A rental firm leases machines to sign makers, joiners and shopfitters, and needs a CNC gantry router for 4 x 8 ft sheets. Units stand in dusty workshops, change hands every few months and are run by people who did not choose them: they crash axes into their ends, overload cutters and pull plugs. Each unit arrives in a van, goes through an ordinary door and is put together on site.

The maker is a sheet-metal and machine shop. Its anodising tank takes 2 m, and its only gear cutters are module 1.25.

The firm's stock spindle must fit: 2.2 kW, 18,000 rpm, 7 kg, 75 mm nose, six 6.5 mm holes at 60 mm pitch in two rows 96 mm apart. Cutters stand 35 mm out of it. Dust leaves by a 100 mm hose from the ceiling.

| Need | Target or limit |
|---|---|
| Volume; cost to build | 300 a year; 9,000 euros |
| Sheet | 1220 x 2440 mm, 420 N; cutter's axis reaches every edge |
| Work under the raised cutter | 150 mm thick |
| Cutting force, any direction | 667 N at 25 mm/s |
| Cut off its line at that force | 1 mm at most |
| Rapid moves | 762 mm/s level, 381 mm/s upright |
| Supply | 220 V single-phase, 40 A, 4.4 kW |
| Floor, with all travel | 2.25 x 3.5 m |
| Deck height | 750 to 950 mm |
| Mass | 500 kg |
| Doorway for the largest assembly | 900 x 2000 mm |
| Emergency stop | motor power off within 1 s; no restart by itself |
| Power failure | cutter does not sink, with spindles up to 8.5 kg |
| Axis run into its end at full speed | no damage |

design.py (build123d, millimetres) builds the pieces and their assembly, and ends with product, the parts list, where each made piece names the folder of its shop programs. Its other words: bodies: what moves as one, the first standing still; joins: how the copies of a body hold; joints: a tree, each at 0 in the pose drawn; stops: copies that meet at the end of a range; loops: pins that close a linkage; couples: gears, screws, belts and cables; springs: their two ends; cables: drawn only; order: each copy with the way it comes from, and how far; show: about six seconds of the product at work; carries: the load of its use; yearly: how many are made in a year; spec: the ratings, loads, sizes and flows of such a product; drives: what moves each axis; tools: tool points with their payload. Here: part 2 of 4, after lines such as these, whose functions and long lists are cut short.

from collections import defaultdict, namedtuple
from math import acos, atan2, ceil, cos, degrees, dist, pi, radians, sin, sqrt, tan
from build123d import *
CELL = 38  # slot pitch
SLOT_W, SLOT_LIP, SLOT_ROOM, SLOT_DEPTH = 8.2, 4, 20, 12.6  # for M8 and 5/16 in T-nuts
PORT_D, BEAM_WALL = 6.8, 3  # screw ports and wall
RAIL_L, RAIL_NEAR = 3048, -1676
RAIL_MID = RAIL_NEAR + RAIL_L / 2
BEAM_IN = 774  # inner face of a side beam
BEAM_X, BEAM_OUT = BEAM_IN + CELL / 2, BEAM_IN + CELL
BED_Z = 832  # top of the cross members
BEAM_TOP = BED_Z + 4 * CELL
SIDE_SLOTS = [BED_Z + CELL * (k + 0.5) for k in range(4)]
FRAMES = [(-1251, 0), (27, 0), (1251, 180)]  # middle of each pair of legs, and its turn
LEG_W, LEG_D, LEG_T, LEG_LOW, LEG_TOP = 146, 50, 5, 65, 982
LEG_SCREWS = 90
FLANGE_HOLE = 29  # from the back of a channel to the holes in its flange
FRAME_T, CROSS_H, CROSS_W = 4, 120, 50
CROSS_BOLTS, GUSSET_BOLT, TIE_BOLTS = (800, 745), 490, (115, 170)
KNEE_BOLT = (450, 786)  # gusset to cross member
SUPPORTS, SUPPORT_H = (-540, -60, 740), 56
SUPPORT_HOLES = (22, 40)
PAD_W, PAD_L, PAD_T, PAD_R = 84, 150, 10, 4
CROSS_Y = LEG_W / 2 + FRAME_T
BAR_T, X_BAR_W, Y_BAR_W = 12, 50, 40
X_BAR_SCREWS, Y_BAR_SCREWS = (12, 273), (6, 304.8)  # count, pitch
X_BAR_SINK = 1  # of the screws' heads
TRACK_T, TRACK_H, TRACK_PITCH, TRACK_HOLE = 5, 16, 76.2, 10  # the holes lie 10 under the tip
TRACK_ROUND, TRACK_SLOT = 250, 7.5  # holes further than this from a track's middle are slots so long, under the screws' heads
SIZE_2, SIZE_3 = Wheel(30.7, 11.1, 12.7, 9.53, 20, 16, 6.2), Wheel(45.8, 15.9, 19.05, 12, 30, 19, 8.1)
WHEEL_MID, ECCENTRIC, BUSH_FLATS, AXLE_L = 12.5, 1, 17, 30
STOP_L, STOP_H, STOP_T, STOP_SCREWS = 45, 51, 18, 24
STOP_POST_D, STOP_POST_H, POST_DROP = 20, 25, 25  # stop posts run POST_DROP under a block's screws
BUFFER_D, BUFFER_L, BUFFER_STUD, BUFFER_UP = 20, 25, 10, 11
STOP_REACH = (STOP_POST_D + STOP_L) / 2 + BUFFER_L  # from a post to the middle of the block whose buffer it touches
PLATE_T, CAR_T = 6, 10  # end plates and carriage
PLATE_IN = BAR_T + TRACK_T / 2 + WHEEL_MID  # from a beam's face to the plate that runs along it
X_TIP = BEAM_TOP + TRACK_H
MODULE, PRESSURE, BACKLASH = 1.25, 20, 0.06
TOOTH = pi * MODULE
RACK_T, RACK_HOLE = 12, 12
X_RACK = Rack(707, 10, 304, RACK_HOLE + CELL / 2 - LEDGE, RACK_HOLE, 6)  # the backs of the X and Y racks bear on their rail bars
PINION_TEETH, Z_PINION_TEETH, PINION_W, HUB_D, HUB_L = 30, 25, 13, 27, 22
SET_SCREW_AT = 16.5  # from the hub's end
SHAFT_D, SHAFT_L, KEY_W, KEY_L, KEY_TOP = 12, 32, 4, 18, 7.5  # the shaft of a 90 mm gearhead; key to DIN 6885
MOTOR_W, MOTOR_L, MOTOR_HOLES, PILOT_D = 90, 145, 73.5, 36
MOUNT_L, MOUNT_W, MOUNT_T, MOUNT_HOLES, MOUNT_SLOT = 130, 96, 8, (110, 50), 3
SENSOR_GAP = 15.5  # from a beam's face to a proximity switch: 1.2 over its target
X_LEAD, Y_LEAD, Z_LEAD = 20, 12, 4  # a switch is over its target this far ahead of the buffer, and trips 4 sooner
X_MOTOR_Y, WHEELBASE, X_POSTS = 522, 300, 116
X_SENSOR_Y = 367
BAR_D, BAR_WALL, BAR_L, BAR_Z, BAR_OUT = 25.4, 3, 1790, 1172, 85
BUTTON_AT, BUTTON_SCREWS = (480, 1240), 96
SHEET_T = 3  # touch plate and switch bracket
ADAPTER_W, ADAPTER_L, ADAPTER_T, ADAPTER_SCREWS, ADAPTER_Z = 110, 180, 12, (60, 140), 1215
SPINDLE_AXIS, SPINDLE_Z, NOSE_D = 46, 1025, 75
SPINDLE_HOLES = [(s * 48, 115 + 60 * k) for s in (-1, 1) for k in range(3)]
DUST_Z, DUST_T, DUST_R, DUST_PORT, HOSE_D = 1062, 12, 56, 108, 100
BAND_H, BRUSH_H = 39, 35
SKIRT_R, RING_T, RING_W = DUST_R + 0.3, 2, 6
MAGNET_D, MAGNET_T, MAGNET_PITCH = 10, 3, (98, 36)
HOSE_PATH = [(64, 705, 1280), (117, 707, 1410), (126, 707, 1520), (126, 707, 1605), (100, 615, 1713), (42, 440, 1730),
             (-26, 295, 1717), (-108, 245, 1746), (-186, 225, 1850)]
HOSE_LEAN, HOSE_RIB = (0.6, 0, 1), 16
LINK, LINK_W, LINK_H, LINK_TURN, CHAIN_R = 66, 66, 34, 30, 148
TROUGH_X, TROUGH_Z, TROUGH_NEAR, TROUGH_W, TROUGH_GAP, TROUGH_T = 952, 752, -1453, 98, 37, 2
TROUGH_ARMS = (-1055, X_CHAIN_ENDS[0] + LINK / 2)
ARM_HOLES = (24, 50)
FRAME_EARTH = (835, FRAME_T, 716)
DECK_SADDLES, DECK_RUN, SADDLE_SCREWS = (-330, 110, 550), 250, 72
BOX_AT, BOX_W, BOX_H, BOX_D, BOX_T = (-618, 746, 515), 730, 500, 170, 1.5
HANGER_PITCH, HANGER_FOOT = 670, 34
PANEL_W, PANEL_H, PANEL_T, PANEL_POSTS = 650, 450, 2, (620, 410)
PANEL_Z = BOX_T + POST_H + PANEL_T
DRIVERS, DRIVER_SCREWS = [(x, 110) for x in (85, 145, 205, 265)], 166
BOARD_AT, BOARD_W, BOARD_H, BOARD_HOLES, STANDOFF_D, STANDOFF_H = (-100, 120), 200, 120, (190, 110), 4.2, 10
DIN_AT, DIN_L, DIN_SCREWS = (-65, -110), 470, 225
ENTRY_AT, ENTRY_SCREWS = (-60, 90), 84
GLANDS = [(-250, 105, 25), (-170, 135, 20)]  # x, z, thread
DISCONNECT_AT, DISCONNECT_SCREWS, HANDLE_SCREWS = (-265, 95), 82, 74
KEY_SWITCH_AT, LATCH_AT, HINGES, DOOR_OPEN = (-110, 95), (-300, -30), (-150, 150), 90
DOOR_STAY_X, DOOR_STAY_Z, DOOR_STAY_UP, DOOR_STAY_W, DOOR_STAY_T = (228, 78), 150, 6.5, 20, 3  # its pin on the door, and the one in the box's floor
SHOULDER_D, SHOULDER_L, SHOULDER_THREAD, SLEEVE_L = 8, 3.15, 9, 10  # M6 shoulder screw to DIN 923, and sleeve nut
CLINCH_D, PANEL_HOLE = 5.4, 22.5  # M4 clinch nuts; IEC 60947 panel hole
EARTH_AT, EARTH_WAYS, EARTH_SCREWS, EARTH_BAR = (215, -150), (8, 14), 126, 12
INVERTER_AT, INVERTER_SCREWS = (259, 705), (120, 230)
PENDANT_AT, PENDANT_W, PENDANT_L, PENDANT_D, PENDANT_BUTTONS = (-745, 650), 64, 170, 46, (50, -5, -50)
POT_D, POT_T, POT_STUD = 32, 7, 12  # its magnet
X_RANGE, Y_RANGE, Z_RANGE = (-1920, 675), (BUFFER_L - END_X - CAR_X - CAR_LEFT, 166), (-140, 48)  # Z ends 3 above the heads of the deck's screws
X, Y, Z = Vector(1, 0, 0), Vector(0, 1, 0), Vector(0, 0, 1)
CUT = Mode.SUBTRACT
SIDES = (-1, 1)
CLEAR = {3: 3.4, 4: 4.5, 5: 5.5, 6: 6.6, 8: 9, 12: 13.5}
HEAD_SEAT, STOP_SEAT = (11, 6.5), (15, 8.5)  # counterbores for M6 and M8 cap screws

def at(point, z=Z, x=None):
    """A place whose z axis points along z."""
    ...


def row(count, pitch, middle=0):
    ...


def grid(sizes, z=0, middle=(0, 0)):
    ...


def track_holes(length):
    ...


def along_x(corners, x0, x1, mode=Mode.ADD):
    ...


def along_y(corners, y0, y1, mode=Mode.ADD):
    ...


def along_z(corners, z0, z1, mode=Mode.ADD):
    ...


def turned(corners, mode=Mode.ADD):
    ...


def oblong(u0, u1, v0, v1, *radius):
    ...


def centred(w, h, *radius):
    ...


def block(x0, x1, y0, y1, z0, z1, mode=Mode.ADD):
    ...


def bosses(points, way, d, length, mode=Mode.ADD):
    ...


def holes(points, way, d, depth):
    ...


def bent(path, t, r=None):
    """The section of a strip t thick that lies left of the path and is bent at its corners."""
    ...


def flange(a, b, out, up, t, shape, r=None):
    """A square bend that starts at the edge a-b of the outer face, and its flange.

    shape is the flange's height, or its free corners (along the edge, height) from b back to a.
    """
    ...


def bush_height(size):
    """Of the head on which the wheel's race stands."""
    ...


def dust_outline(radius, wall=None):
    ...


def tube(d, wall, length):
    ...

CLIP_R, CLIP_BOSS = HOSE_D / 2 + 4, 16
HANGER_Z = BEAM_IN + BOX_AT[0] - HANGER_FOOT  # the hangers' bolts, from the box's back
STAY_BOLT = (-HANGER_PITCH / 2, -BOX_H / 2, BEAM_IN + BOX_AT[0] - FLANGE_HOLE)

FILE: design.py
DOOR_GAP, DOOR_LIP, KEEPER_T = 6, 16, 3
CAM_REACH, CAM_DEPTH, CAM_T, CAM_BITE = 35, 20, 4, 5
GASKET_FREE, GASKET_T = 5, 3.5
DOOR_NUTS = [(x, DISCONNECT_AT[1], 0) for x in row(2, HANDLE_SCREWS, DISCONNECT_AT[0])]
FOOT_NUTS = [(x, v, 0) for (x, y), pitch in [(p, DRIVER_SCREWS) for p in DRIVERS] + [(DISCONNECT_AT, DISCONNECT_SCREWS)] for v in row(2, pitch, y)]
RAIL_NUTS = [(x, DIN_AT[1], 0) for x in row(3, DIN_SCREWS, DIN_AT[0])]
EARTH_NUTS = [(EARTH_AT[0], y, 0) for y in row(2, EARTH_SCREWS, EARTH_AT[1])]
PANEL_NUTS = FOOT_NUTS + RAIL_NUTS + EARTH_NUTS
DOOR_Z = BOX_D + GASKET_T + BOX_T


def pan(width, height, depth, up):
    """A sheet on z = 0 with all four edges folded."""
    # The corners are welded shut; they are drawn as folded
    root = 2 * BOX_T
    w, h = width / 2 - root, height / 2 - root
    along_z(centred(2 * w, 2 * h), *sorted((0, up.Z * BOX_T)))
    for s in SIDES:
        for a, b, out in (((s * w, BOX_T - h, 0), (s * w, h - BOX_T, 0), X), ((BOX_T - w, s * h, 0), (w - BOX_T, s * h, 0), Y)):
            length, wing = dist(a, b), root - 0.3
            flange(a, b, out * s, up, BOX_T, [(length, 2 * root), (length + wing, 2 * root), (length + wing, depth), (-wing, depth), (-wing, 2 * root), (0, 2 * root)])


def make_control_box():
    with BuildPart() as box:
        pan(BOX_W, BOX_H, BOX_D, Z)
        holes(grid(PANEL_POSTS), Z, CLEAR[6], BOX_T)
        holes([(x, BOX_H / 2, HANGER_Z) for x in row(2, HANGER_PITCH)], -Y, CLEAR[8], BOX_T)
        holes([STAY_BOLT], Y, CLEAR[8], BOX_T)
        holes([(DOOR_STAY_X[1], -BOX_H / 2, DOOR_STAY_Z)], Y, CLEAR[6], BOX_T)
        for x, z, d in GLANDS:
            holes([(x, -BOX_H / 2, z)], Y, d + 0.5, BOX_T)
        holes([(BOX_W / 2, ENTRY_AT[0], z) for z in row(2, ENTRY_SCREWS, ENTRY_AT[1])], -X, CLEAR[6], BOX_T)
        along_x(oblong(ENTRY_AT[0] - 15, ENTRY_AT[0] + 15, ENTRY_AT[1] - 30, ENTRY_AT[1] + 30, 3), BOX_W / 2 - BOX_T, BOX_W / 2, CUT)
    return box.part


def make_door():
    """z = 0 is its outer face."""
    more = 2 * (DOOR_GAP + BOX_T)
    with BuildPart() as door:
        pan(BOX_W + more, BOX_H + more, DOOR_LIP, -Z)
        holes([(*p, 0) for p in (DISCONNECT_AT, KEY_SWITCH_AT, LATCH_AT)], -Z, PANEL_HOLE, BOX_T)
        holes(DOOR_NUTS, -Z, CLINCH_D, BOX_T)
    return door.part


def make_keeper():
    """Welded inside the box's wall; the latch's cam runs up behind it and squeezes the gasket."""
    wall = BOX_T - BOX_W / 2 - LATCH_AT[0]
    with BuildPart() as keeper:
        along_y(bent([(CAM_BITE - CAM_REACH, 0), (wall, 0), (wall, -30)], KEEPER_T), -22, 22)
    return keeper.part


def make_door_stay():
    """Swings on the door; the end of its slot meets the pin in the box's floor, and keeps the door off the inverter."""
    pivot = HINGE_PIN + Vector(BOX_W / 2, 0, DOOR_Z)
    on_door, in_floor = (Vector(x, 0, DOOR_STAY_Z) - pivot for x in DOOR_STAY_X)
    play = 0.2
    start, end = (on_door - in_floor).length - 8, (on_door.rotate(Axis.Y, DOOR_OPEN) - in_floor).length - play
    with BuildPart() as stay:
        along_z(oblong(-DOOR_STAY_W / 2, end + 14, -DOOR_STAY_W / 2, DOOR_STAY_W / 2, 8), 0, DOOR_STAY_T)
        holes([(0, 0, 0)], Z, SHOULDER_D + 2 * play, DOOR_STAY_T)
        with BuildSketch():
            with Locations(((start + end) / 2, 0)):
                SlotCenterToCenter(end - start, SHOULDER_D + 2 * play)
        extrude(amount=DOOR_STAY_T, mode=CUT)
    return stay.part


def make_stay_lug():
    """Welded inside the door; its origin is the stay's pin."""
    face = DOOR_Z - BOX_T - DOOR_STAY_Z
    with BuildPart() as lug:
        along_x(bent([(-11, 0), (face, 0), (face, 30)], KEEPER_T), -25, 25)
        holes([(0, 0, 0)], Z, CLEAR[6], KEEPER_T)
    return lug.part


def make_mounting_panel():
    with BuildPart() as panel:
        along_z(centred(PANEL_W, PANEL_H, 5), -PANEL_T, 0)
        holes(grid(PANEL_POSTS), -Z, CLEAR[6], PANEL_T)
        holes(PANEL_NUTS, -Z, CLINCH_D, PANEL_T)
        holes(board_holes(BOARD_AT), -Z, STANDOFF_D, PANEL_T)
    return panel.part


def board_holes(middle=(0, 0)):
    return [(x, y, 0) for x in row(3, BOARD_HOLES[0] / 2, middle[0]) for y in row(2, BOARD_HOLES[1], middle[1])]


def make_interface_board():
    with BuildPart() as board:
        along_z(centred(BOARD_W, BOARD_H), 0, 1.6)
        holes(board_holes(), Z, 3.2, 1.6)
    return board.part


def make_box_hanger():
    """x = 0 lies on the side beam's inner face."""
    low = BOX_AT[2] + BOX_H / 2
    with BuildPart() as hanger:
        along_y(bent([(0, SIDE_SLOTS[0] + 16), (0, low), (HANGER_FOOT + 16, low)], FRAME_T), -22, 22)
        holes([(0, 0, SIDE_SLOTS[0])], X, CLEAR[8], FRAME_T)
        holes([(HANGER_FOOT, 0, low)], Z, CLEAR[8], FRAME_T)
    return hanger.part


def make_box_stay():
    """Keeps the box from swinging; y = 0 lies on the far frame's lower tie."""
    floor, reach = BOX_AT[2] - BOX_H / 2, FRAMES[-1][0] - CROSS_Y - BOX_AT[1] + STAY_BOLT[0]
    with BuildPart() as stay:
        along_x(bent([(reach + 20, floor), (0, floor), (0, TIE_BOLTS[1] - 22)], LEG_T), -28, 28)
        holes([(0, 0, TIE_BOLTS[1])], Y, CLEAR[12], LEG_T)
        holes([(0, reach, floor)], -Z, CLEAR[8], LEG_T)
    return stay.part


def make_inverter_plate():
    slot = SIDE_SLOTS[0] - INVERTER_AT[1]
    with BuildPart() as plate:
        along_z(oblong(-75, 75, -125, slot + 13, 5), 0, FRAME_T)
        holes([(x, slot, 0) for x in row(2, LEG_SCREWS)], Z, CLEAR[8], FRAME_T)
        holes(grid(INVERTER_SCREWS), Z, 4, FRAME_T)
    return plate.part


# ---------------------------------------------------------------- standard parts

HEX = {4: 7, 6: 10, 8: 13, 12: 18, 20: 24, 22: 27, 25: 32}  # across flats


def hexagon(flats, z0, z1, mode=Mode.ADD):
    along_z([(flats / sqrt(3) * cos(k * pi / 3), flats / sqrt(3) * sin(k * pi / 3)) for k in range(6)], z0, z1, mode)


def shank(d, length):
    return [(0, -length), (d / 2 - 0.5, -length), (d / 2, 0.5 - length)]


def make_cap_screw(d, length):
    head, key = {5: (8.5, 4), 6: (10, 5), 8: (13, 6)}[d]
    with BuildPart() as screw:
        turned([*shank(d, length), (d / 2, 0), (head / 2, 0), (head / 2, 0.9 * d), (0.45 * head, d), (0, d)])
        hexagon(key, 0.45 * d, d, CUT)
    return screw.part


def make_button_screw(d, length):
    head, key = {3: (5.7, 2), 4: (7.6, 2.5), 6: (10.5, 4), 8: (14, 5)}[d]
    high = 0.55 * d
    with BuildPart() as screw:
        turned([*shank(d, length), (d / 2, 0), (head / 2, 0), (head / 2, 0.2 * high), (0.39 * head, 0.62 * high), (0.23 * head, high), (0, high)])
        hexagon(key, 0.4 * high, high, CUT)
    return screw.part


def make_axle_screw():
    """Its flange bears straight on a size 3 wheel's race."""
    with BuildPart() as screw:
        add(make_button_screw(8, AXLE_L))
        bosses([(0, 0, 0)], Z, 17.8, 1.5)
    return screw.part


def make_countersunk_screw(d, length):
    with BuildPart() as screw:
        turned([*shank(d, length), (d / 2, -0.62 * d), (1.12 * d, 0), (0, 0)])
        hexagon({4: 2.5, 5: 3, 6: 4, 8: 5}[d], -0.44 * d, 0, CUT)
    return screw.part


def make_hex_bolt(d, length):
    with BuildPart() as bolt:
        turned([*shank(d, length), (d / 2, 0), (0, 0)])
        hexagon(HEX[d], 0, {8: 5.3, 12: 7.5}[d])
    return bolt.part


def make_set_screw(d, length):
    with BuildPart() as screw:
        turned([*shank(d, length), (d / 2, 0), (0, 0)])
        hexagon(d / 2, -2.3, 0, CUT)
    return screw.part


def make_shoulder_screw():
    """Its shoulder stands on z = 0."""
    top = SHOULDER_L + 3.1
    with BuildPart() as screw:
        turned([*shank(6, SHOULDER_THREAD), (3, 0), (SHOULDER_D / 2, 0), (SHOULDER_D / 2, SHOULDER_L), (6.5, SHOULDER_L), (6.5, top), (0, top)])
        block(-7, 7, -0.8, 0.8, top - 1.5, top, CUT)
    return screw.part


def make_sleeve_nut():
    top = SLEEVE_L + 3
    with BuildPart() as nut:
        turned([(3, 0), (SHOULDER_D / 2, 0), (SHOULDER_D / 2, SLEEVE_L), (7, SLEEVE_L), (7, top), (0, top), (0, SLEEVE_L - 1), (3, SLEEVE_L - 1)])
        hexagon(4, SLEEVE_L + 0.5, top, CUT)
    return nut.part


def make_pan_screw():
    with BuildPart() as screw:
        turned([(0, -13), (0.35, -13), (1.75, -10.2), (1.75, 0), (3.3, 0), (3.3, 1.7), (2.25, 2.9), (0, 2.9)])
        hexagon(2.5, 1, 3, CUT)
    return screw.part


def make_earth_stud():
    with BuildPart() as stud:
        turned([(0, 0), (5, 0), (5, 1), (2, 1), (2, 7.5), (1.5, 8), (0, 8)])
    return stud.part


def make_clinch_nut():
    with BuildPart() as nut:
        turned([(2, -0.9), (CLINCH_D / 2, -0.9), (CLINCH_D / 2, 0), (3.95, 0), (3.95, 2), (2, 2)])
    return nut.part


def make_rod(d, length):
    with BuildPart() as rod:
        turned([*shank(d, length), (d / 2, 0), (0, 0)])
    return rod.part


def make_nut(d, high, collar=0):
    with BuildPart() as nut:
        hexagon(HEX[d], 0, high)
        if collar:
            turned([(0, high), (0.47 * HEX[d], high), (0.4 * HEX[d], high + collar), (0, high + collar)])
        holes([(0, 0, 0)], Z, d, high + collar)
    return nut.part


def make_washer(bore, d, t):
    return tube(d, (d - bore) / 2, t)


def make_t_nut(d, spots=(0,), neck=True):
    """z = 0 is the beam's face; it slides along x, and its sprung ball keeps it where it is put."""
    side = [(3.9, -0.5), (3.9, -SLOT_LIP)] * neck + [(8, -SLOT_LIP), (8, -8), (6, -10)]
    with BuildPart() as nut:
        along_x(side + [(-y, z) for y, z in side[::-1]], spots[0] - 8, spots[-1] + 8)
        holes([(x, 0, 0) for x in spots], -Z, d, 10)
        with Locations((spots[-1] + 5, 6.44, -8.44)):
            Sphere(1.5)
    return nut.part


# ---------------------------------------------------------------- bought units

FOOT_STEM = 100


def make_levelling_foot():
    with BuildPart() as foot:
        turned([(0, 0), (35, 0), (35, 6), (14, 13), (6, 13), (6, FOOT_STEM), (0, FOOT_STEM)])
        hexagon(17, 13, 22)
    return foot.part


RIBS, RIB_T = (-2, -5.5, -9), 2  # a plug's ribs are 0.8 larger than the bore as sold; they are drawn folded back
PEG_D, PEG_L, PEG_LAND = PORT_D - 1.4, 12, 1.5


def make_end_cap():
    """One peg is ribbed all round and locates it. The other is a diamond pin: its ribs bear only across the beam, and leave the ports' pitch free."""
    full, relieved = row(2, CELL)
    with BuildPart() as cap:
        bosses([(0, relieved, z) for z in RIBS], -Z, PORT_D, RIB_T)
        block(-PORT_D, PORT_D, relieved - PEG_LAND / 2, relieved + PEG_LAND / 2, -PEG_L, 0, Mode.INTERSECT)
        bosses([(0, full, z) for z in RIBS], -Z, PORT_D, RIB_T)
        bosses([(0, y, 0) for y in (full, relieved)], -Z, PEG_D, PEG_L)
        along_z(centred(CELL, 2 * CELL - 0.6, 2), 0, 4)
        chamfer(cap.edges().group_by(Axis.Z)[-1], 0.8)
    return cap.part


def make_tube_plug():
    bore = BAR_D / 2 - BAR_WALL
    with BuildPart() as plug:
        turned([(0, -12), (bore - 2, -12), (bore - 2, 0), (BAR_D / 2, 0), (BAR_D / 2, 4, 3), (0, 4)])
        bosses([(0, 0, z) for z in RIBS], -Z, 2 * bore, RIB_T)
    return plug.part


def make_track(length):
    """The tip of its V lies on the x axis and points to +y.

    Its ledge aligns it and the round holes in the middle place it lengthwise; the slots beyond take up the error in pitch, so it is screwed down from the middle outward.
    """
    half = TRACK_T / 2
    slots = [(x, -TRACK_HOLE) for x in track_holes(length) if abs(x) > TRACK_ROUND]
    with BuildPart() as track:
        along_x([(-TRACK_H, -half), (-half, -half), (-0.4, -0.4), (-0.4, 0.4), (-half, half), (-TRACK_H, half)], -length / 2, length / 2)
        holes([(x, -TRACK_HOLE, -half) for x in track_holes(length) if abs(x) <= TRACK_ROUND], Z, CLEAR[4], TRACK_T)
        if slots:
            with BuildSketch():
                with Locations(*slots):
                    SlotOverall(TRACK_SLOT, CLEAR[4])
            extrude(amount=half, both=True, mode=CUT)
    return track.part


def make_v_wheel(size):
    # Size 3 is rated for 5900 N radial and 1700 N axial. With the cutter on the deck, a lower Z wheel is the worst loaded:
    # 745 N axial in the rated cut, 1540 N when both X motors stall, and 1850 N radial when Y stalls
    rim, middle, edge = size.d / 2, size.w / 2, size.w / 5
    vee = rim - size.r
    with BuildPart() as wheel:
        turned([(size.race / 2, 0), (rim - edge, 0), (rim, edge), (rim, middle - vee), (size.r, middle), (rim, middle + vee),
                (rim, size.w - edge), (rim - edge, size.w), (size.race / 2, size.w)])
    return wheel.part


def make_wheel_race(size):
    return make_washer(size.bore, size.race - 0.06, size.w)


def make_buffer():
    """Gives 12 mm under 3.5 kN and takes 18 J; at full speed the gantry brings 32 J to two, and the carriage 14 J to one."""
    with BuildPart() as buffer:
        turned([*shank(6, BUFFER_STUD), (3, 0), (BUFFER_D / 2, 0), (BUFFER_D / 2, BUFFER_L, 1.5), (0, BUFFER_L)])
    return buffer.part


MOTOR_SOCKET = (57, 0, -120)


def make_geared_motor():
    """Flange on z = 0: gearhead, stator stack and sensor cover lie behind it."""
    w, c = 42.5, 7
    stack = [(w, c - w), (w, w - c), (w - c, w), (c - w, w), (-w, w - c), (-w, c - w), (c - w, -w), (w - c, -w)]
    with BuildPart() as motor:
        along_z(centred(MOTOR_W, MOTOR_W, 4), -50, 0)
        along_z(centred(2 * w, 2 * w, 3), -60, -50)
        along_z(stack, -104, -60)
        along_z(centred(2 * w, 2 * w, 5), 8 - MOTOR_L, -104)
        bosses([(0, 0, 0)], Z, PILOT_D - 0.1, 3)
        bosses([MOTOR_SOCKET], -X, 18, 16)
        holes([(0, 0, 3)], -Z, SHAFT_D + 0.04, 33)
        holes(grid((MOTOR_HOLES, MOTOR_HOLES)), -Z, 8, 15)
    return motor.part


def make_motor_cap():
    with BuildPart() as cap:
        turned([(0, -MOTOR_L), (38, -MOTOR_L, 2), (38, 8 - MOTOR_L), (0, 8 - MOTOR_L)])
    return cap.part


KEY_AT = SHAFT_L - 1 - KEY_L


def make_motor_shaft():
    r = SHAFT_D / 2 - 0.01
    with BuildPart() as shaft:
        turned([(0, -29.9), (r, -29.9), (r, SHAFT_L - 0.5), (r - 0.5, SHAFT_L), (0, SHAFT_L)])
        block(KEY_TOP - KEY_W, KEY_TOP, -KEY_W / 2, KEY_W / 2, KEY_AT, KEY_AT + KEY_L, CUT)
    return shaft.part


def make_key():
    with BuildPart() as key:
        block(KEY_TOP - KEY_W, KEY_TOP, -KEY_W / 2, KEY_W / 2, KEY_AT, KEY_AT + KEY_L)
    return key.part


SENSOR_L = 50


def make_proximity_switch():
    """Its face is on z = 0."""
    with BuildPart() as switch:
        turned([(0, 0), (5, 0), (5, 1), (6, 1), (6, 40), (5, 40), (5, SENSOR_L), (0, SENSOR_L)])
    return switch.part


SPINDLE_PLUG, SPINDLE_SOCKET = (0, 46, 312), oblong(-17, 17, 36, 56, 4)


def make_spindle():
    """z = 0 is the end of the shaft; the foot is toward -y."""
    with BuildPart() as spindle:
        turned([(0, 29), (28, 29), (30, 34.5), (36.5, 34.5), (NOSE_D / 2 - 0.01, 35.5), (NOSE_D / 2 - 0.01, 69.5), (40, 69.5), (40, 77.5), (0, 77.5)])
        along_z(oblong(-41, 41, -SPINDLE_AXIS, 46.5, 2), 77.5, 252)
        block(-ADAPTER_W / 2, ADAPTER_W / 2, -SPINDLE_AXIS, 10 - SPINDLE_AXIS, 77.5, 252)
        for s in SIDES:
            block(s * 40, s * 42, -15, 15, 77.5, 252, CUT)
        holes([(x, -SPINDLE_AXIS, z) for x, z in SPINDLE_HOLES], Y, 6.5, 10)
        for x, y, _ in grid((64, 74)):  # cooling ducts
            block(x - 6, x + 6, y - 6, y + 6, 77.5, 252, CUT)
        holes([(0, 0, 29)], Z, 25.06, 215)
        along_z(SPINDLE_SOCKET, 246, 294)
        bosses([SPINDLE_PLUG], -Z, 19, 18)  # keyed round plug
    return spindle.part


def make_fan_cover():
    with BuildPart() as cover:
        along_z(oblong(-41, 41, -SPINDLE_AXIS, 46.5, 8), 252, 288.5)
        chamfer(cover.edges().group_by(Axis.Z)[-1], 5)
        holes([(0, 0, 252)], Z, 70, 32)
        for y in row(5, 10):
            block(-24, 24, y - 3, y + 3, 280, 290, CUT)
        along_z(SPINDLE_SOCKET, 252, SPINDLE_PLUG[2], CUT)
    return cover.part


def make_spindle_shaft():
    """M25 x 1.5 nose with the 16 degree seat of an ER20 collet (DIN 6499)."""
    with BuildPart() as shaft:
        turned([(10, 0), (12.5, 0), (12.5, 243.9), (0, 243.9), (0, 42), (7, 42), (7, 21.3)])
        for s in SIDES:
            block(s * 10.5, s * 13, -13, 13, 17, 27, CUT)
    return shaft.part


def make_collet():
    with BuildPart() as collet:
        turned([(3.175, -7), (8, -7), (10, -3), (10, 0), (7, 21.3), (3.175, 21.3)])
        block(-11, 11, -0.3, 0.3, -7, 16, CUT)
        block(-0.3, 0.3, -11, 11, -2, 22, CUT)
    return collet.part


def make_collet_nut():
    with BuildPart() as nut:
        hexagon(30, -10, 0)
        bosses([(0, 0, 0)], Z, 34, 11)
        holes([(0, 0, -7)], Z, 25, 18)
        holes([(0, 0, -10)], Z, 12, 3)
    return nut.part


CUTTER_OUT = 35


def make_cutter():
    """A 1/4 in straight two-flute bit."""
    with BuildPart() as cutter:
        bosses([(0, 0, -CUTTER_OUT)], Z, 6.35, 55)
        for s in SIDES:
            along_z([(s * 0.8, 0), (s * 4, 0), (s * 4, s * 4), (s * 0.2, s * 4)], -CUTTER_OUT, 20 - CUTTER_OUT, CUT)
    return cutter.part


def make_magnet():
    with BuildPart() as magnet:
        bosses([(0, 0, 0)], Z, MAGNET_D, MAGNET_T)
    return magnet.part


def make_skirt_band():
    with BuildPart() as band:
        extrude(dust_outline(SKIRT_R + 4, 4), BAND_H)
        extrude(dust_outline(SKIRT_R + 3, 2), 5, mode=CUT)
    return band.part


def make_brush():
    with BuildPart() as brush:
        extrude(dust_outline(SKIRT_R + 3, 2), -BRUSH_H)
        extrude(dust_outline(SKIRT_R + 3, 2), 5)
    return brush.part


def hose_line():
    upright = Line(*HOSE_PATH[2:4])
    lower = Spline(*HOSE_PATH[:3], tangents=[HOSE_LEAN, Z], tangent_scalars=(1, 1))
    upper = Spline(*HOSE_PATH[3:], tangents=[Z, (-0.45, -0.1, 1)], tangent_scalars=(1, 1))
    return Wire([lower.edge(), upright.edge(), upper.edge()])


def make_dust_hose():
    # It goes on to the ceiling, which carries it; here it ends above the carriage and rides with it
    line = hose_line()
    count = 2 * round(line.length / HOSE_RIB)
    planes, across = [], Y
    for k in range(count + 1):
        way = line % (k / count)
        across = (across - way * across.dot(way)).normalized()
        planes.append(Plane(origin=line @ (k / count), x_dir=across, z_dir=way))
    outer, inner = ([Wire.make_circle(r + 3 * (k % 2), p) for k, p in enumerate(planes)] for r in (HOSE_D / 2 + 1, HOSE_D / 2))
    walls = [face for rings in (outer, inner) for face in Shell.make_loft(rings, ruled=True).faces()]
    with BuildPart() as hose:
        add(Solid(Shell(walls + [Face(outer[k], [inner[k]]) for k in (0, -1)])), clean=False)
    return hose.part


def make_hose_clip():
    """A pipe clip with an M8 boss toward -y."""
    with BuildPart() as clip:
        bosses([(0, 0, -12)], Z, 2 * CLIP_R + 3, 24)
        bosses([(0, -CLIP_R - CLIP_BOSS, 0)], Y, 13, CLIP_BOSS)
        holes([(0, 0, -12)], Z, 2 * CLIP_R, 24)
        holes([(0, -CLIP_R - CLIP_BOSS, 0)], Y, 8, CLIP_BOSS - 2)
    return clip.part


def make_hose_cuff():
    """The end of the stretch hose, with its band clamp."""
    r = HOSE_D / 2
    with BuildPart() as cuff:
        turned([(r, 0), (r + 2, 0), (r + 2, 8), (r + 3, 8), (r + 3, 20), (r + 2, 20), (r + 2, 30), (r, 30)])
        block(r + 1, r + 11, -10, 10, 8, 20)
    return cuff.part


def chain_cheeks():
    """Outer cheeks with eyes at x = 0, inner cheeks with pins one pitch on."""
    w, h = LINK_W / 2, LINK_H / 2
    for s in SIDES:
        bosses([(0, s * w, 0)], Y * -s, LINK_H, 4)
        block(0, LINK - 22, s * w, s * (w - 4), -h, h)
        bosses([(LINK, s * (w - 8), 0)], Y * s, LINK_H, 3.8)
        block(22, LINK, s * (w - 8), s * (w - 4.2), -h, h)
        block(22, LINK - 22, s * (w - 8), s * w, -h, h)
        bosses([(LINK, s * (w - 8), 0)], Y * s, 10, 8)
        holes([(0, s * w, 0)], Y * -s, 10.3, 4)


def make_chain_link():
    with BuildPart() as link:
        chain_cheeks()
        for s in SIDES:
            block(22, LINK - 22, 8 - LINK_W / 2, LINK_W / 2 - 8, s * 10.5, s * 13)
    return link.part


def make_chain_end():
    with BuildPart() as end:
        chain_cheeks()
        block(22, LINK - 22, 8 - LINK_W / 2, LINK_W / 2 - 8, -LINK_H / 2, 4 - LINK_H / 2)
        holes([(LINK / 2, y, -LINK_H / 2) for y in row(2, CELL)], Z, CLEAR[6], 4)
    return end.part

def make_cable_tie():
    """A tie on a base that is pushed into the beam's two top slots."""
    with BuildPart() as tie:
        along_x(oblong(-27, 27, 0, 20, 5), -4, 4)
        along_x(oblong(-25.5, 25.5, 1.5, 18.5, 4), -4, 4, CUT)
        for y in row(2, CELL):
            for s in SIDES:  # barbed legs
                leg = [(-1, 1), (0, 1), (0, -SLOT_LIP), (0.4, -SLOT_LIP), (-0.4, -SLOT_LIP - 3), (-1, -SLOT_LIP - 3)]
                along_x([(y + s * (SLOT_W / 2 + u), z) for u, z in leg], -4, 4)
        block(-4, 4, -22, -16, 19, 26)
    return tie.part


SADDLE_H, SADDLE_T = 22, 3


def make_cable_saddle():
    """Straps the bundle down; the cables run along x."""
    with BuildPart() as saddle:
        along_x(oblong(-28, 28, -5, SADDLE_H + 2, 4), -6, 6)
        along_z(centred(12, SADDLE_SCREWS + 12, 3), 0, SADDLE_T)
        along_x(oblong(-25.5, 25.5, -5, SADDLE_H, 2), -6, 6, CUT)
        block(-6, 6, -28, 28, -5, 0, CUT)
        holes([(0, y, 0) for y in row(2, SADDLE_SCREWS)], Z, CLEAR[4], SADDLE_T)
    return saddle.part


P_CLIP_EYE = Vector(0, 15, 7.5)


def make_p_clip():
    with BuildPart() as clip:
        block(-6, 6, -7, P_CLIP_EYE.Y, 0, 1.5)
        bosses([P_CLIP_EYE - X * 6], X, 14.6, 12)
        holes([P_CLIP_EYE - X * 6], X, 11.8, 12)
        holes([(0, 0, 0)], Z, CLEAR[6], 1.5)
    return clip.part


def make_wire_clip():
    with BuildPart() as clip:
        along_z(centred(20, 20, 2), 0, 1.5)
        along_x(oblong(-7, 7, 0, 8), -4, 4)
        along_x(oblong(-5.5, 5.5, 1.5, 6.5), -4, 4, CUT)
    return clip.part


def make_grommet():
    # Its ribs are drawn pressed flat
    with BuildPart() as grommet:
        turned([(10, -PLATE_T), (12, -PLATE_T), (12, 0), (14, 0), (14, 2), (10, 2)])
    return grommet.part


def make_stop_box():
    with BuildPart() as box:
        along_z(centred(64, 80, 6), 0, 46)
        along_z(centred(24, BUTTON_SCREWS + 14, 4), 0, 6)
        holes([(0, y, 0) for y in row(2, BUTTON_SCREWS)], Z, CLEAR[4], 6)
    return box.part


def make_stop_button():
    with BuildPart() as button:
        turned([(0, 46), (13, 46), (13, 60), (20, 60), (20, 74, 7), (0, 74)])
    return button.part


def make_pendant():
    with BuildPart() as pendant:
        along_z(centred(PENDANT_W, PENDANT_L, 6), 0, PENDANT_D)
        bosses([(0, PENDANT_L / 2, PENDANT_D / 2)], Y, 18, 18)  # gland
        holes([(0, 0, 0)], Z, 6, POT_STUD + 2)
    return pendant.part


def make_pendant_magnet():
    with BuildPart() as magnet:
        bosses([(0, 0, 0)], -Z, POT_D, POT_T)
        bosses([(0, 0, 0)], Z, 6, POT_STUD)
    return magnet.part


def make_push_button():
    with BuildPart() as button:
        bosses([(0, 0, PENDANT_D)], Z, 29, 8)
        bosses([(0, 0, PENDANT_D)], Z, 22, 11)
    return button.part


def make_driver():
    with BuildPart() as driver:
        along_z(centred(45, 150, 2), 0, 120)
        along_z(centred(45, DRIVER_SCREWS + 12, 2), 0, 4)
        for z in row(7, 14, 62):  # heat sink
            block(14, 23, -75, 75, z - 4, z + 4, CUT)
        holes([(0, y, 0) for y in row(2, DRIVER_SCREWS)], Z, CLEAR[4], 4)
    return driver.part


def make_din_rail():
    """35 x 7.5 top hat to EN 60715."""
    side = [(13.5, 0), (13.5, 6.5), (17.5, 6.5), (17.5, 7.5), (12.5, 7.5), (12.5, 1)]
    with BuildPart() as rail:
        along_x(side + [(-y, z) for y, z in side[::-1]], -DIN_L / 2, DIN_L / 2)
        holes([(x, 0, 0) for x in row(3, DIN_SCREWS)], Z, CLEAR[4], 1)
    return rail.part


RAIL_UNITS = {"Spindle fuse holder": (-262, 36, 80, 66), "Fuse holder": (-226, 36, 80, 66), "Logic fuse holder": (-190, 36, 80, 66),  # x, sizes
              "Spindle contactor": (-145, 45, 80, 90), "Contactor": (-90, 45, 80, 90), "Safety relay": (-48, 23, 80, 110),
              "Logic supply": (0, 40, 80, 100), "Terminal block": (70, 72, 80, 52), "Spindle terminals": (130, 30, 80, 52)}
FUSES, BUSBAR_H, POLE_PITCH, POLE_PIN = list(RAIL_UNITS)[:3], 12, 18, (4, 11)


def make_rail_unit(name):
    _, w, h, d = RAIL_UNITS[name]
    side = [(h / 2, 2), (h / 2, d - 14), (h / 4, d - 14), (h / 4, d)]
    with BuildPart() as unit:
        along_x(side + [(-y, z) for y, z in side[::-1]], -w / 2, w / 2)
        block(-w, w, -17.5, 17.5, 0, 7.5, CUT)
        if name in FUSES:
            holes([(x, h / 2, 25) for x in row(2, POLE_PITCH)], -Y, *POLE_PIN)
    return unit.part


def make_comb_busbar():
    """The fuse holders' terminals clamp its pins."""
    with BuildPart() as bar:
        block(-52, 52, 0, BUSBAR_H, 15, 35)
        bosses([(x, 0, 25) for x in row(2 * len(FUSES), POLE_PITCH)], -Y, *POLE_PIN)
    return bar.part


def make_earth_bar():
    """One wire to a way, each under its own screw; its feet bond the panel."""
    half, ways = EARTH_BAR / 2, row(*EARTH_WAYS)
    with BuildPart() as bar:
        block(-half, half, -EARTH_SCREWS / 2 - half, EARTH_SCREWS / 2 + half, 0, 4)
        block(-half, half, ways[0] - 7, ways[-1] + 7, 0, 14)
        bosses([(0, y, 14) for y in ways], Z, 8, 4)
        for y in ways:
            block(-half, half, y - 0.6, y + 0.6, 16.5, 18, CUT)
        holes([(-half, y, 8) for y in ways], X, 5.2, EARTH_BAR)
        holes([(0, y, 0) for y in row(2, EARTH_SCREWS)], Z, CLEAR[4], 4)
    return bar.part


def make_disconnect():
    """Stands on the panel; its shaft enters the handle as the door shuts."""
    with BuildPart() as switch:
        along_z(centred(54, 70, 3), 0, 60)
        along_z(centred(24, DISCONNECT_SCREWS + 12, 3), 0, 4)
        bosses([(0, 0, 0)], Z, 8, DOOR_Z + 12 - PANEL_Z)
        holes([(0, y, 0) for y in row(2, DISCONNECT_SCREWS)], Z, CLEAR[4], 4)
    return switch.part


def make_disconnect_plate():
    with BuildPart() as plate:
        along_z(centred(88, 88, 8), 0, 6)
        turned([(0, 0), (13, 0), (13, 3), (10.05, 3), (10.05, 6), (0, 6)], CUT)
        holes([(x, 0, 0) for x in row(2, HANDLE_SCREWS)], Z, CLEAR[4], 6)
    return plate.part


def make_disconnect_knob():
    with BuildPart() as knob:
        turned([(6, 0.5), (12.5, 0.5), (12.5, 2.9), (10, 2.9), (10, 6), (26, 6), (26, 16), (0, 16), (0, 14), (4.3, 14)])
        along_z(centred(16, 64, 5), 16, 38)
    return knob.part


def make_key_switch():
    with BuildPart() as switch:
        turned([(0, -38), (9.5, -38), (9.5, -14), (11, -14), (11, 0), (14.5, 0), (13, 10), (0, 10)])
        along_x(oblong(-10, 10, 8, 34, 6), -1, 1)
    return switch.part


def make_latch_body():
    with BuildPart() as body:
        turned([(6.05, 0.1 - CAM_DEPTH), (11, 0.1 - CAM_DEPTH), (11, 0), (14, 0), (13, 4), (9.1, 4), (9.1, -2), (6.05, -2)])
    return body.part


def make_latch_spindle():
    end = 0.2 - CAM_DEPTH - CAM_T
    with BuildPart() as spindle:
        turned([(0, -CAM_DEPTH), (6, -CAM_DEPTH), (6, -2), (9, -2), (9, 4), (0, 4)])
        along_z(centred(8, 8), end, -CAM_DEPTH)
        block(-1, 1, -8, 8, 1, 4, CUT)
        holes([(0, 0, end)], Z, 6, 12)
    return spindle.part


def make_latch_cam():
    """Its nose is ramped at both edges."""
    top, low = -CAM_DEPTH, -CAM_DEPTH - CAM_T
    with BuildPart() as cam:
        block(-12, 10, -9.5, 9.5, low, top)
        along_x([(-9.5, low), (9.5, low), (9.5, low + 1.5), (3, top), (-3, top), (-9.5, low + 1.5)], -CAM_REACH, -12)
        along_z(centred(8.05, 8.05), low, top, CUT)
    return cam.part


LIP_OUT = DOOR_GAP + BOX_T
HINGE_L, KNUCKLE_D, KNUCKLE_L, HINGE_PIN_D = 50, 10, 18, 4
HINGE_PIN = Vector(LIP_OUT + KNUCKLE_D / 2 + 0.5, -HINGE_L / 2, -DOOR_LIP - 6)


def make_box_leaf():
    """Half of a weld-on hinge; x = 0 lies on the box's wall."""
    with BuildPart() as leaf:
        block(0, LIP_OUT + 3, -HINGE_L / 2, HINGE_L / 2, -44, HINGE_PIN.Z)
        bosses([HINGE_PIN], Y, KNUCKLE_D, HINGE_L)
        block(0, 20, -KNUCKLE_L / 2 - 0.2, KNUCKLE_L / 2 + 0.2, HINGE_PIN.Z - 6, 0, CUT)
        holes([HINGE_PIN], Y, HINGE_PIN_D, HINGE_L)
    return leaf.part


def make_door_leaf():
    with BuildPart() as leaf:
        block(LIP_OUT, LIP_OUT + 3, -KNUCKLE_L / 2, KNUCKLE_L / 2, HINGE_PIN.Z, -4)
        bosses([(HINGE_PIN.X, -KNUCKLE_L / 2, HINGE_PIN.Z)], Y, KNUCKLE_D, KNUCKLE_L)
        holes([HINGE_PIN], Y, HINGE_PIN_D + 0.1, HINGE_L)
    return leaf.part


def make_door_gasket():
    """Drawn at its free thickness; the box's rim, at z = 0, presses into it."""
    with BuildPart() as gasket:
        along_z(centred(BOX_W + 8, BOX_H + 8, 3), GASKET_T - GASKET_FREE, GASKET_T)
        along_z(centred(BOX_W - 12, BOX_H - 12, 3), GASKET_T - GASKET_FREE, GASKET_T, CUT)
    return gasket.part


def make_touch_clip():
    """A crocodile clip; the edge that it bites is x = 0."""
    with BuildPart() as clip:
        along_y([(-14, -1), (10, -3.5), (36, -2.5), (36, 1), (14, 2), (32, 8), (31, 10), (8, 7), (-14, SHEET_T + 1), (-14, SHEET_T), (1, SHEET_T), (1, 0), (-14, 0)], -4, 4)
    return clip.part


def make_ring_lug():
    with BuildPart() as lug:
        along_z(oblong(-4.5, 18, -4.5, 4.5, 4), 0, 1)
        bosses([(8, 0, 3.5)], X, 6.4, 10)
        holes([(0, 0, 0)], Z, 4.3, 1)
    return lug.part


def make_gland(d):
    # Its seal closes on the cable; it is drawn open
    r = d / 2
    with BuildPart() as gland:
        turned([(0, -10), (r, -10), (r, 0), (r + 1.5, 0), (r + 1.5, 20), (r - 2, 26), (0, 26)])
        hexagon(HEX[d], 0, 5)
        holes([(0, 0, -10)], Z, d - 7, 36)
    return gland.part


# Each cable's place across and up in a bundle, and its diameter
LANES = {"spindle": (18, 0, 12), "Y motor": (7, -5, 8), "Z motor": (-2, -5, 8), "Y switch": (-10, -5, 4), "Z switch": (-11, 0, 4),
         "right X motor": (-19, 5, 8), "left X motor": (-19, -5, 8), "X switch": (-10, 5, 4), "stop": (-3.5, 5, 5),
         "touch": (2, 7, 2.5), "touch return": (2, 3, 2.5), "earth": (8, 5, 4), "frame earth": (13, 8.5, 4), "run": (26, 8, 6), "pendant": (25, -9, 7)}


def make_cable_entry():
    """A frame of split rubber blocks that grip the cables."""
    with BuildPart() as entry:
        along_x(centred(ENTRY_SCREWS + 16, 44, 5), 0, 10)
        for y, z, d in LANES.values():
            holes([(0, y, z)], X, d, 10)
        holes([(0, y, 0) for y in row(2, ENTRY_SCREWS)], X, CLEAR[6], 10)
    return entry.part


def make_inverter():
    with BuildPart() as inverter:
        along_z(centred(146, 210, 8), 0, 128)
        along_z(centred(142, 206, 8), 128, 130)
        along_z(centred(146, 210, 8), 130, 175)
        fillet(inverter.edges().group_by(Axis.Z)[-1], 5)
        along_z(centred(146, INVERTER_SCREWS[1] + 14, 4), 0, 8)
        block(-35, 35, 10, 75, 173, 175, CUT)  # keypad
        for x in row(9, 12):  # vents
            block(x - 2, x + 2, -80, -30, 172, 175, CUT)
        holes(grid(INVERTER_SCREWS), Z, CLEAR[4], 8)
    return inverter.part


# ---------------------------------------------------------------- where each copy goes, in the order of assembly

places = defaultdict(list)
bodies = defaultdict(list, table=[])
joins, joints, couples, loops, springs = [], [], [], [], []
TRAVEL = {"X": Y, "Y": X, "Z": -Z}  # the way that the pinions run along their racks
FLIP = Rot(180, 0, 0)


def direction(place, way=Z):
    return (place * Pos(way)).position - place.position


def point(place, *local):
    return (place * Pos(*local)).position


def listed(vector):
    return [round(v, 4) + 0 for v in vector]


def place(piece, spots, body):
    """Adds copies of a piece to a body and gives their names."""
    names = [f"{piece}-{len(places[piece]) + k + 1}" for k in range(len(spots))]
    places[piece] += spots
    bodies[body] += names
    return names


def spot_of(copy):
    piece, number = copy.rsplit("-", 1)
    return places[piece][int(number) - 1]


class Bench:
    """The steps that build one group."""

    def __init__(self, name, body):
        self.name, self.body, self.steps = name, body, []

    def step(self, names, way, travel):
        self.steps.append({"put": names, "from": listed(way), "travel": travel})

    def put(self, piece, spots, way=None, travel=40):
        """Each copy comes from the way given, or else along its own z."""
        names, ways = place(piece, spots, self.body), defaultdict(list)
        for name, spot in zip(names, spots):
            ways[tuple(listed(direction(spot) if way is None else way))].append(name)
        for one, some in ways.items():
            self.step(some, one, travel)
        return names

    def unit(self, pieces, spot, way, travel=40):
        """The parts of one bought unit; a part that moves is given with its body."""
        names = [place(p[0], [spot], p[1])[0] if isinstance(p, tuple) else place(p, [spot], self.body)[0] for p in pieces]
        self.step(names, way, travel)
        return names

    def take(self, group, way, travel):
        self.steps.append({"group": group.name, "steps": group.steps})
        self.step(["@" + group.name], way, travel)

    def posts(self, piece, spots, screw, depth):
        """Posts that are screwed on from the other side of their plate."""
        names = self.put(piece, spots, travel=25)
        self.put(screw, [p * FLIP for p in lifted(spots, -depth)])
        return names


def hinge(name, on, spot, **more):
    joints.append({"name": name, "type": "hinge", "on": on, "moves": name, "at": listed(spot.position), "axis": listed(direction(spot)), **more})


def fit_wheel(bench, axis, spot, track, eccentric=False):
    """spot lies on the plate, with z toward the wheel."""
    number, size = sum(body.startswith(f"{axis} wheel") for body in bodies) + 1, SIZE_2 if axis == "X" else SIZE_3
    name, seat = f"{axis} wheel {number}", spot * Pos(0, 0, bush_height(size))
    axle = seat * Pos(ECCENTRIC * eccentric, 0, size.w)
    if size is SIZE_2:
        bench.put("Wheel bush", [spot])
        _, wheel = bench.unit(["Wheel race", ("V wheel", name)], seat, direction(spot))
        bench.put("Axle washer", [axle])
        bench.put("Cap screw M6x35", lifted([axle], 3))
        bench.put("Locknut M6", [spot * Pos(0, 0, -PLATE_T) * FLIP])
    else:
        bench.put("Eccentric bush" if eccentric else "Large bush", [spot])
        _, wheel = bench.unit(["Large race", ("Large V wheel", name)], seat, direction(spot))
        bench.put("Axle screw", [axle])
    hinge(name, bench.body, spot * Pos(0, 0, WHEEL_MID))
    couples.append({"follows": name, "drive": axis, "between": [wheel, track], "friction": True})


def fit_drive(bench, name, axis, spot, plate, teeth, rack_name, rack_teeth, socket=Z):
    """A motor on its plate, with its pinion in mesh. spot lies on the carrying plate, whose thickness is plate; z runs along the shaft."""
    bar, radius, shaft = spot_of(rack_name), MODULE * teeth / 2, direction(spot)
    along = (bar.inverse() * spot).position.X
    phase = min((gap - along for gap in row(rack_teeth, TOOTH)), key=abs) / radius
    motor = at(point(spot, 0, 0, -MOUNT_T), shaft, socket)
    rotor = at(motor.position, shaft, direction(bar, Vector(sin(phase), cos(phase), 0)))
    hub = rotor * Pos(0, 0, MOUNT_T + plate + PLATE_IN - 1 - PINION_W - HUB_L)
    unit, turning = Bench(f"{name} drive", bench.body), f"{name} pinion"
    unit.step(place("Geared motor", [motor], bench.body) + place("Motor cap", [motor], bench.body) + place("Motor shaft", [rotor], turning), -shaft, 40)
    unit.put("Motor plate", [spot])
    unit.put("Countersunk screw M8x20", [spot * Pos(p) for p in grid((MOTOR_HOLES, MOTOR_HOLES))])
    unit.body = turning
    unit.put("Key", [rotor], direction(rotor, X), 10)
    gear, = unit.put("Pinion" if teeth == PINION_TEETH else "Z pinion", [hub])
    unit.put("Set screw M5x6", [hub * at((KEY_TOP + 6, 0, SET_SCREW_AT), X)], travel=15)
    bench.take(unit, -shaft, 60)
    seats = [spot * Pos(p) * FLIP for p in grid(MOUNT_HOLES, -MOUNT_T)]
    bench.put("Washer M6", seats, travel=20)
    bench.put("Cap screw M6x16", lifted(seats, 1.6), travel=20)
    hinge(turning, bench.body, rotor)
    turn = -TRAVEL[axis].dot(shaft.cross(direction(bar, Y)))
    couples.append({"follows": turning, "drive": axis, "ratio": degrees(turn / radius), "between": [gear, rack_name]})


def fit_switch(bench, spot, plate, reach=PLATE_IN - SENSOR_GAP):
    """spot lies on the outer face of a plate, with z outward; the switch's face stands reach beyond the inner one."""
    bench.put("Proximity switch", [spot * Pos(0, 0, -plate - reach)])
    bench.put("Switch nut", [spot, spot * Pos(0, 0, -plate) * FLIP])


def fit_track(bench, piece, spot, length):
    bench.put(piece, [spot])
    bench.put("Button screw M4x12", [spot * Pos(x, -TRACK_HOLE, TRACK_T / 2) for x in track_holes(length)])


def rack_holes(spot, sizes):
    return [spot * Pos(x, sizes.hole - MODULE, 0) for x in row(sizes.screws, sizes.pitch)]


def fit_rack(bench, piece, spot, sizes):
    bench.put(piece, [spot])
    bench.put(f"Countersunk screw M{sizes.d}x20", lifted(rack_holes(spot, sizes), RACK_T))


def stop_holes(spots):
    return [p * Pos(x, 0, 0) for p in spots for x in row(2, STOP_SCREWS)]


def fit_stop(bench, spot, toward, way=None):
    """A block whose buffer points toward the post that meets it; gives the buffer's name."""
    stop = Bench(f"stop {len(places['Stop block']) + 1}", bench.body)
    stop.put("Stop block", [spot])
    buffer, = stop.put("Buffer", [at(point(spot, 0, -POST_DROP, BUFFER_UP) + toward * (STOP_L / 2), toward)])
    bench.take(stop, way or direction(spot), 80)
    bench.put("Cap screw M8x20", lifted(stop_holes([spot]), STOP_T - STOP_SEAT[1]))
    return buffer


def fit_targets(bench, spots):
    """Bolt heads for homing and as limits."""
    bench.put("Nut M8", spots)
    bench.put("Hex bolt M8x20", lifted(spots, 9))


def fit_earth(bench, spot, fastener="Earth screw"):
    """A ring lug on a serrated washer, on bare metal. Its wires leave along x."""
    for piece, height in (("Earth lock washer", 0), ("Earth lug", 0.5), (fastener, 1.5)):
        bench.put(piece, [spot * Pos(0, 0, height)], travel=15)
    return bench.body, spot


def fit_stud(bench, spot, sheet):
    joins.append([sheet, *bench.put("Earth stud", [spot]), "weld"])  # stud gun
    return fit_earth(bench, spot * Pos(0, 0, 1), "Nut M4")


def fit_saddles(bench, spots, screw):
    bench.put("Cable saddle", spots)
    bench.put(screw, [p * Pos(0, y, SADDLE_T) for p in spots for y in row(2, SADDLE_SCREWS)])


def lifted(spots, height):
    return [p * Pos(0, 0, height) for p in spots]


# Screws without a locknut on gantry, carriage and slide, and those of tracks and racks, are set with thread locker
site = Bench("machine", "table")

# Three frames, each of two legs, two gussets, a cross member and a tie; all are tightened with their legs in the same width gauge
frames = [Pos(0, y, 0) * Rot(0, 0, turn) for y, turn in FRAMES]
legs = [f * Rot(0, 0, turn) * Pos(-BEAM_IN, 0, 0) for f in frames for turn in (0, 180)]
stems = [leg * Pos(FLANGE_HOLE, 0, 0) for leg in legs]
pads = site.put("Foot pad", stems)
feet = site.put("Levelling foot", lifted(stems, PAD_T))
joins += [[foot, pad, "rests"] for pad, foot in zip(pads, feet)]
site.put("Nut M12", [p * FLIP for p in lifted(stems, LEG_LOW)], Z, 70)
site.put("Leg", legs, Z, 60)
site.put("Nut M12", lifted(stems, LEG_LOW + LEG_T), Z, 60)
stay_at = frames[-1] * Pos(BEAM_IN - FLANGE_HOLE, CROSS_Y, 0)
stay_bolt = stay_at * at((0, 0, TIE_BOLTS[1]), Y)  # goes in with the control box
for f in frames:
    inward, bolt_x = direction(f, Y), BEAM_IN - FLANGE_HOLE
    site.put("Left gusset", [f * Pos(-BEAM_IN, LEG_W / 2, BED_Z)], inward)
    site.put("Right gusset", [f * Pos(BEAM_IN, LEG_W / 2, BED_Z)], inward)
    site.put("Cross member", [f * Pos(0, CROSS_Y, 0)], inward)
    site.put("Lower tie", [f * Pos(0, LEG_W / 2, 0)], inward)
    heads = [(CROSS_Y + FRAME_T, z) for z in CROSS_BOLTS] + [(CROSS_Y, z) for z in (GUSSET_BOLT, *TIE_BOLTS)]
    knees = [f * at((s * KNEE_BOLT[0], LEG_W / 2, KNEE_BOLT[1]), -Y) for s in SIDES]
    site.put("Washer M12", knees)
    bolts = [(s * bolt_x, y, z) for s in SIDES for y, z in heads if point(f, s * bolt_x, y, z) != stay_bolt.position]
    site.put("Hex bolt M12x25", [f * at(p, Y) for p in bolts] + lifted(knees, 2.5))
    site.put("Nut M12", [f * at((x, LEG_W / 2 - LEG_T, z), -Y) for x, _, z in bolts] + [p * FLIP for p in lifted(knees, -2 * FRAME_T)])

# Side beams, with their T-nuts, rails and racks
arms = [Pos(0, y - ARM_HOLES[0], 0) for y in TROUGH_ARMS]
arm_holes = [arm * at((BEAM_X, y, BED_Z), -Z, Y) for arm in arms for y in ARM_HOLES]
hanger_holes = [at((-BEAM_IN, y, SIDE_SLOTS[0]), X, Y) for y in row(2, HANGER_PITCH, BOX_AT[1])]
inverter_slot = at((-BEAM_OUT, INVERTER_AT[0], SIDE_SLOTS[0]), -X, -Y)
x_stops, support_holes = [], []
for s, side in zip(SIDES, ("left", "right")):
    beam = Bench(f"{side} side", "table")
    outside = lambda y, z: at((s * BEAM_OUT, y, z), X * s, Y * s)
    top_holes = [at((s * BEAM_X, y, BEAM_TOP), Z, Y) for y in row(*X_BAR_SCREWS, RAIL_MID)]
    leg_slots = [at((s * BEAM_IN, y, z), X * -s, Y) for y, _ in FRAMES for z in SIDE_SLOTS]
    under = [at((s * BEAM_X, y - v, BED_Z), -Z, Y) for y in SUPPORTS for v in SUPPORT_HOLES]
    ends = [outside(X_MOTOR_Y + end + way * (X_POSTS / 2 + STOP_REACH), SIDE_SLOTS[3]) for end, way in zip(X_RANGE, SIDES)]
    targets = [outside(X_SENSOR_Y + end - X_LEAD * way, SIDE_SLOTS[1]) for end, way in zip(X_RANGE, SIDES)]
    rack_at = outside(X_MOTOR_Y + sum(X_RANGE) / 2, SIDE_SLOTS[3] - RACK_HOLE + MODULE)
    name, = beam.put("Side beam", [at((s * BEAM_X, RAIL_MID, BED_Z + 2 * CELL), -Y, X)], Z)
    beam.put("Flat T-nut", top_holes, -Y, RAIL_L)
    beam.put("T-nut M8", under + stop_holes(ends[1:]) + (arm_holes + targets if s > 0 else hanger_holes), -Y, RAIL_L)
    beam.put("T-nut M6", rack_holes(rack_at, X_RACK), -Y, RAIL_L)
    beam.put("T-nut M8", stop_holes(ends[:1]), -Y, RAIL_L)
    beam.put("Double T-nut", leg_slots[:-4] + [inverter_slot] * (s < 0), -Y, RAIL_L)
    beam.put("Double T-nut", leg_slots[-4:], Y, 200)
    caps = beam.put("End cap", [at((s * BEAM_X, RAIL_MID + e * RAIL_L / 2, BED_Z + k * CELL), Y * e, X) for e in SIDES for k in (1, 3)])
    joins += [[cap, name, "press"] for cap in caps]
    beam.put("X rail bar", [at((s * BEAM_IN, RAIL_MID, BEAM_TOP), Z, X * s)])
    beam.put("Countersunk screw M6x20", lifted(top_holes, BAR_T - X_BAR_SINK))
    fit_track(beam, "X track", outside(RAIL_MID, X_TIP) * Pos(0, 0, BAR_T + TRACK_T / 2), RAIL_L)
    fit_rack(beam, "X rack", rack_at, X_RACK)
    if s > 0:
        fit_targets(beam, targets)
    site.take(beam, X * s, 80)
    site.put("Button screw M8x16", [p * Pos(x, 0, LEG_T) for p in leg_slots for x in row(2, LEG_SCREWS)])
    x_stops += ends
    support_holes += under
site.put("Deck support", [Pos(0, y, BED_Z) for y in SUPPORTS], -Z)
for piece, arm in zip(("Near trough arm", "Far trough arm"), arms):
    site.put(piece, [arm], -Z, 100)
frame_earth = fit_earth(site, arms[1] * at(FRAME_EARTH, Y, X))
site.put("Button screw M8x16", lifted(support_holes + arm_holes, FRAME_T))
for piece in ("Inner trough", "Outer trough"):
    site.put(piece, [Pos(TROUGH_X, 0, TROUGH_Z)])
trough_holes = [Pos(x, TROUGH_ARMS[0], TROUGH_Z) for x in row(2, CELL, TROUGH_X)]
site.put("Button screw M6x16", trough_holes)
site.put("Locknut M6", [p * FLIP for p in lifted(trough_holes, -TROUGH_T - FRAME_T)])

# Control box
box_at = at(BOX_AT, -X, -Y)
panel_at, door_at = box_at * Pos(0, 0, PANEL_Z), box_at * Pos(0, 0, DOOR_Z)
entry_at = box_at * at((BOX_W / 2, *ENTRY_AT), Y, X)
gland_spots = [box_at * at((x, -BOX_H / 2, z), -Y) for x, z, _ in GLANDS]
panel = Bench("panel", "table")
plate, = panel.put("Mounting panel", [panel_at])
board_spots = [panel_at * Pos(p) for p in board_holes(BOARD_AT)]
joins += [[n, plate, "press"] for n in panel.put("Standoff", lifted(board_spots, -PANEL_T), X)]
joins += [[n, plate, "press"] for n in panel.put("Clinch nut", [panel_at * Pos(x, y, -PANEL_T) * FLIP for x, y, _ in PANEL_NUTS])]
panel.put("Interface board", [panel_at * Pos(*BOARD_AT, STANDOFF_H - PANEL_T)])
panel.put("Button screw M3x6", lifted(board_spots, STANDOFF_H - PANEL_T + 1.6))
panel.put("Driver", [panel_at * Pos(*p) for p in DRIVERS])
panel.put("Disconnect", [panel_at * Pos(*DISCONNECT_AT)])
panel.put("Earth bar", [panel_at * Pos(*EARTH_AT)])
panel.put("Button screw M4x8", [panel_at * Pos(x, y, 4) for x, y, _ in FOOT_NUTS + EARTH_NUTS])
rail, = panel.put("DIN rail", [panel_at * Pos(*DIN_AT)])
panel.put("Button screw M4x6", [panel_at * Pos(x, y, 1) for x, y, _ in RAIL_NUTS])
for piece, (x, *_) in RAIL_UNITS.items():
    joins.append([*panel.put(piece, [panel_at * Pos(x, DIN_AT[1])]), rail, "clamp"])  # by its own spring clip, which is not drawn
comb, = panel.put("Comb busbar", [panel_at * Pos(RAIL_UNITS[FUSES[1]][0], DIN_AT[1] + RAIL_UNITS[FUSES[1]][2] / 2)], Z, 20)
joins += [[f"{holder}-1", comb, "clamp"] for holder in FUSES]
box = Bench("control box", "table")
shell, = box.put("Control box", [box_at])
latch_at, handle_at, key_at = (door_at * Pos(*p) for p in (LATCH_AT, DISCONNECT_AT, KEY_SWITCH_AT))
joins.append([*box.put("Keeper", lifted([latch_at], KEEPER_T - CAM_DEPTH)), shell, "weld"])  # TIG
hinge_spots = [door_at * Pos(BOX_W / 2, y, 0) for y in HINGES]
box_leaves = box.put("Box leaf", hinge_spots, -Y)
joins += [[half, shell, "weld"] for half in box_leaves]
box_earth = fit_stud(box, box_at * at((BOX_W / 2 - BOX_T, -205, 105), -X, Y), shell)
stay_hole = box_at * at(STAY_BOLT, -Y)
joins.append([*box.put("Weld nut", [stay_hole * Pos(0, 0, -BOX_T) * FLIP], -X, 60), shell, "weld"])  # projection weld
panel_spots = [box_at * Pos(p) for p in grid(PANEL_POSTS)]
box.put("Post", lifted(panel_spots, BOX_T))
box.take(panel, -X, 200)
box.put("Cap screw M6x30", lifted(panel_spots, PANEL_Z))
box.put("Locknut M6", [p * FLIP for p in panel_spots])
for piece, spot in zip(("Mains gland", "Gland"), gland_spots):
    box.put(piece, [spot])
    box.put(f"{piece} nut", [spot * Pos(0, 0, -BOX_T) * FLIP], travel=15)
box.put("Cable entry", [entry_at], -Y)
entry_holes = [entry_at * at((0, y, 0), X) for y in row(2, ENTRY_SCREWS)]
box.put("Cap screw M6x20", lifted(entry_holes, 10))
box.put("Locknut M6", [p * FLIP for p in lifted(entry_holes, -BOX_T)])
box.put("Box hanger", [Pos(-BEAM_IN, p.position.Y, 0) for p in hanger_holes])
roof_holes = [box_at * at((x, BOX_H / 2, HANGER_Z), Y) for x in row(2, HANGER_PITCH)]
box.put("Button screw M8x16", lifted(roof_holes, FRAME_T))
for s, nut in zip(SIDES, place("Nut M8", [p * FLIP for p in lifted(roof_holes, -BOX_T)], "table")):
    box.steps.append({"put": [nut], "path": [[0, 0, -20], [0, 60 * s, 0], [-BOX_D, 0, 0]]})
door = Bench("door", "door")
door_pin, floor_pin = (box_at * at((x, BOX_T + DOOR_STAY_UP - BOX_H / 2, DOOR_STAY_Z), Y, -X) for x in DOOR_STAY_X)
leaf, = door.put("Door", [door_at])
joins += [[half, leaf, "weld"] for half in door.put("Door leaf", hinge_spots, -Y)]  # TIG
joins.append([*door.put("Stay lug", lifted([door_pin], SHOULDER_L), X), leaf, "weld"])
door_earth = fit_stud(door, door_at * at((335, 0, -BOX_T), -Z, -Y), leaf)
joins += [[n, leaf, "press"] for n in door.put("Clinch nut", [door_at * Pos(x, y, -BOX_T) * FLIP for x, y, _ in DOOR_NUTS])]
wire_clips = [door_at * at((x, KEY_SWITCH_AT[1], -BOX_T), -Z, -X) for x in (280, 20)]
joins += [[stuck, leaf, "glue"] for stuck in door.put("Door gasket", [box_at * Pos(0, 0, BOX_D)], X) + door.put("Wire clip", wire_clips)]
door.put("Key switch", [key_at], travel=50)
latch = door.unit(["Latch body", ("Latch spindle", "latch")], latch_at, -X)
door.put("Panel nut", [p * FLIP for p in lifted([key_at, latch_at], -BOX_T)])
door.body = "stay"
door_stay, = door.put("Door stay", [door_pin], X)
door.body = "table"
stay_pin, = door.put("Sleeve nut", lifted([floor_pin], -DOOR_STAY_UP))
door.body = "door"
door.put("Shoulder screw", [door_pin * Pos(0, 0, SHOULDER_L) * FLIP])
door.put("Nut M6", lifted([door_pin], SHOULDER_L + KEEPER_T))
door.body = "latch"
door.put("Latch cam", [latch_at], X)
door.put("Button screw M6x8", [latch_at * Pos(0, 0, -CAM_DEPTH - CAM_T) * FLIP])
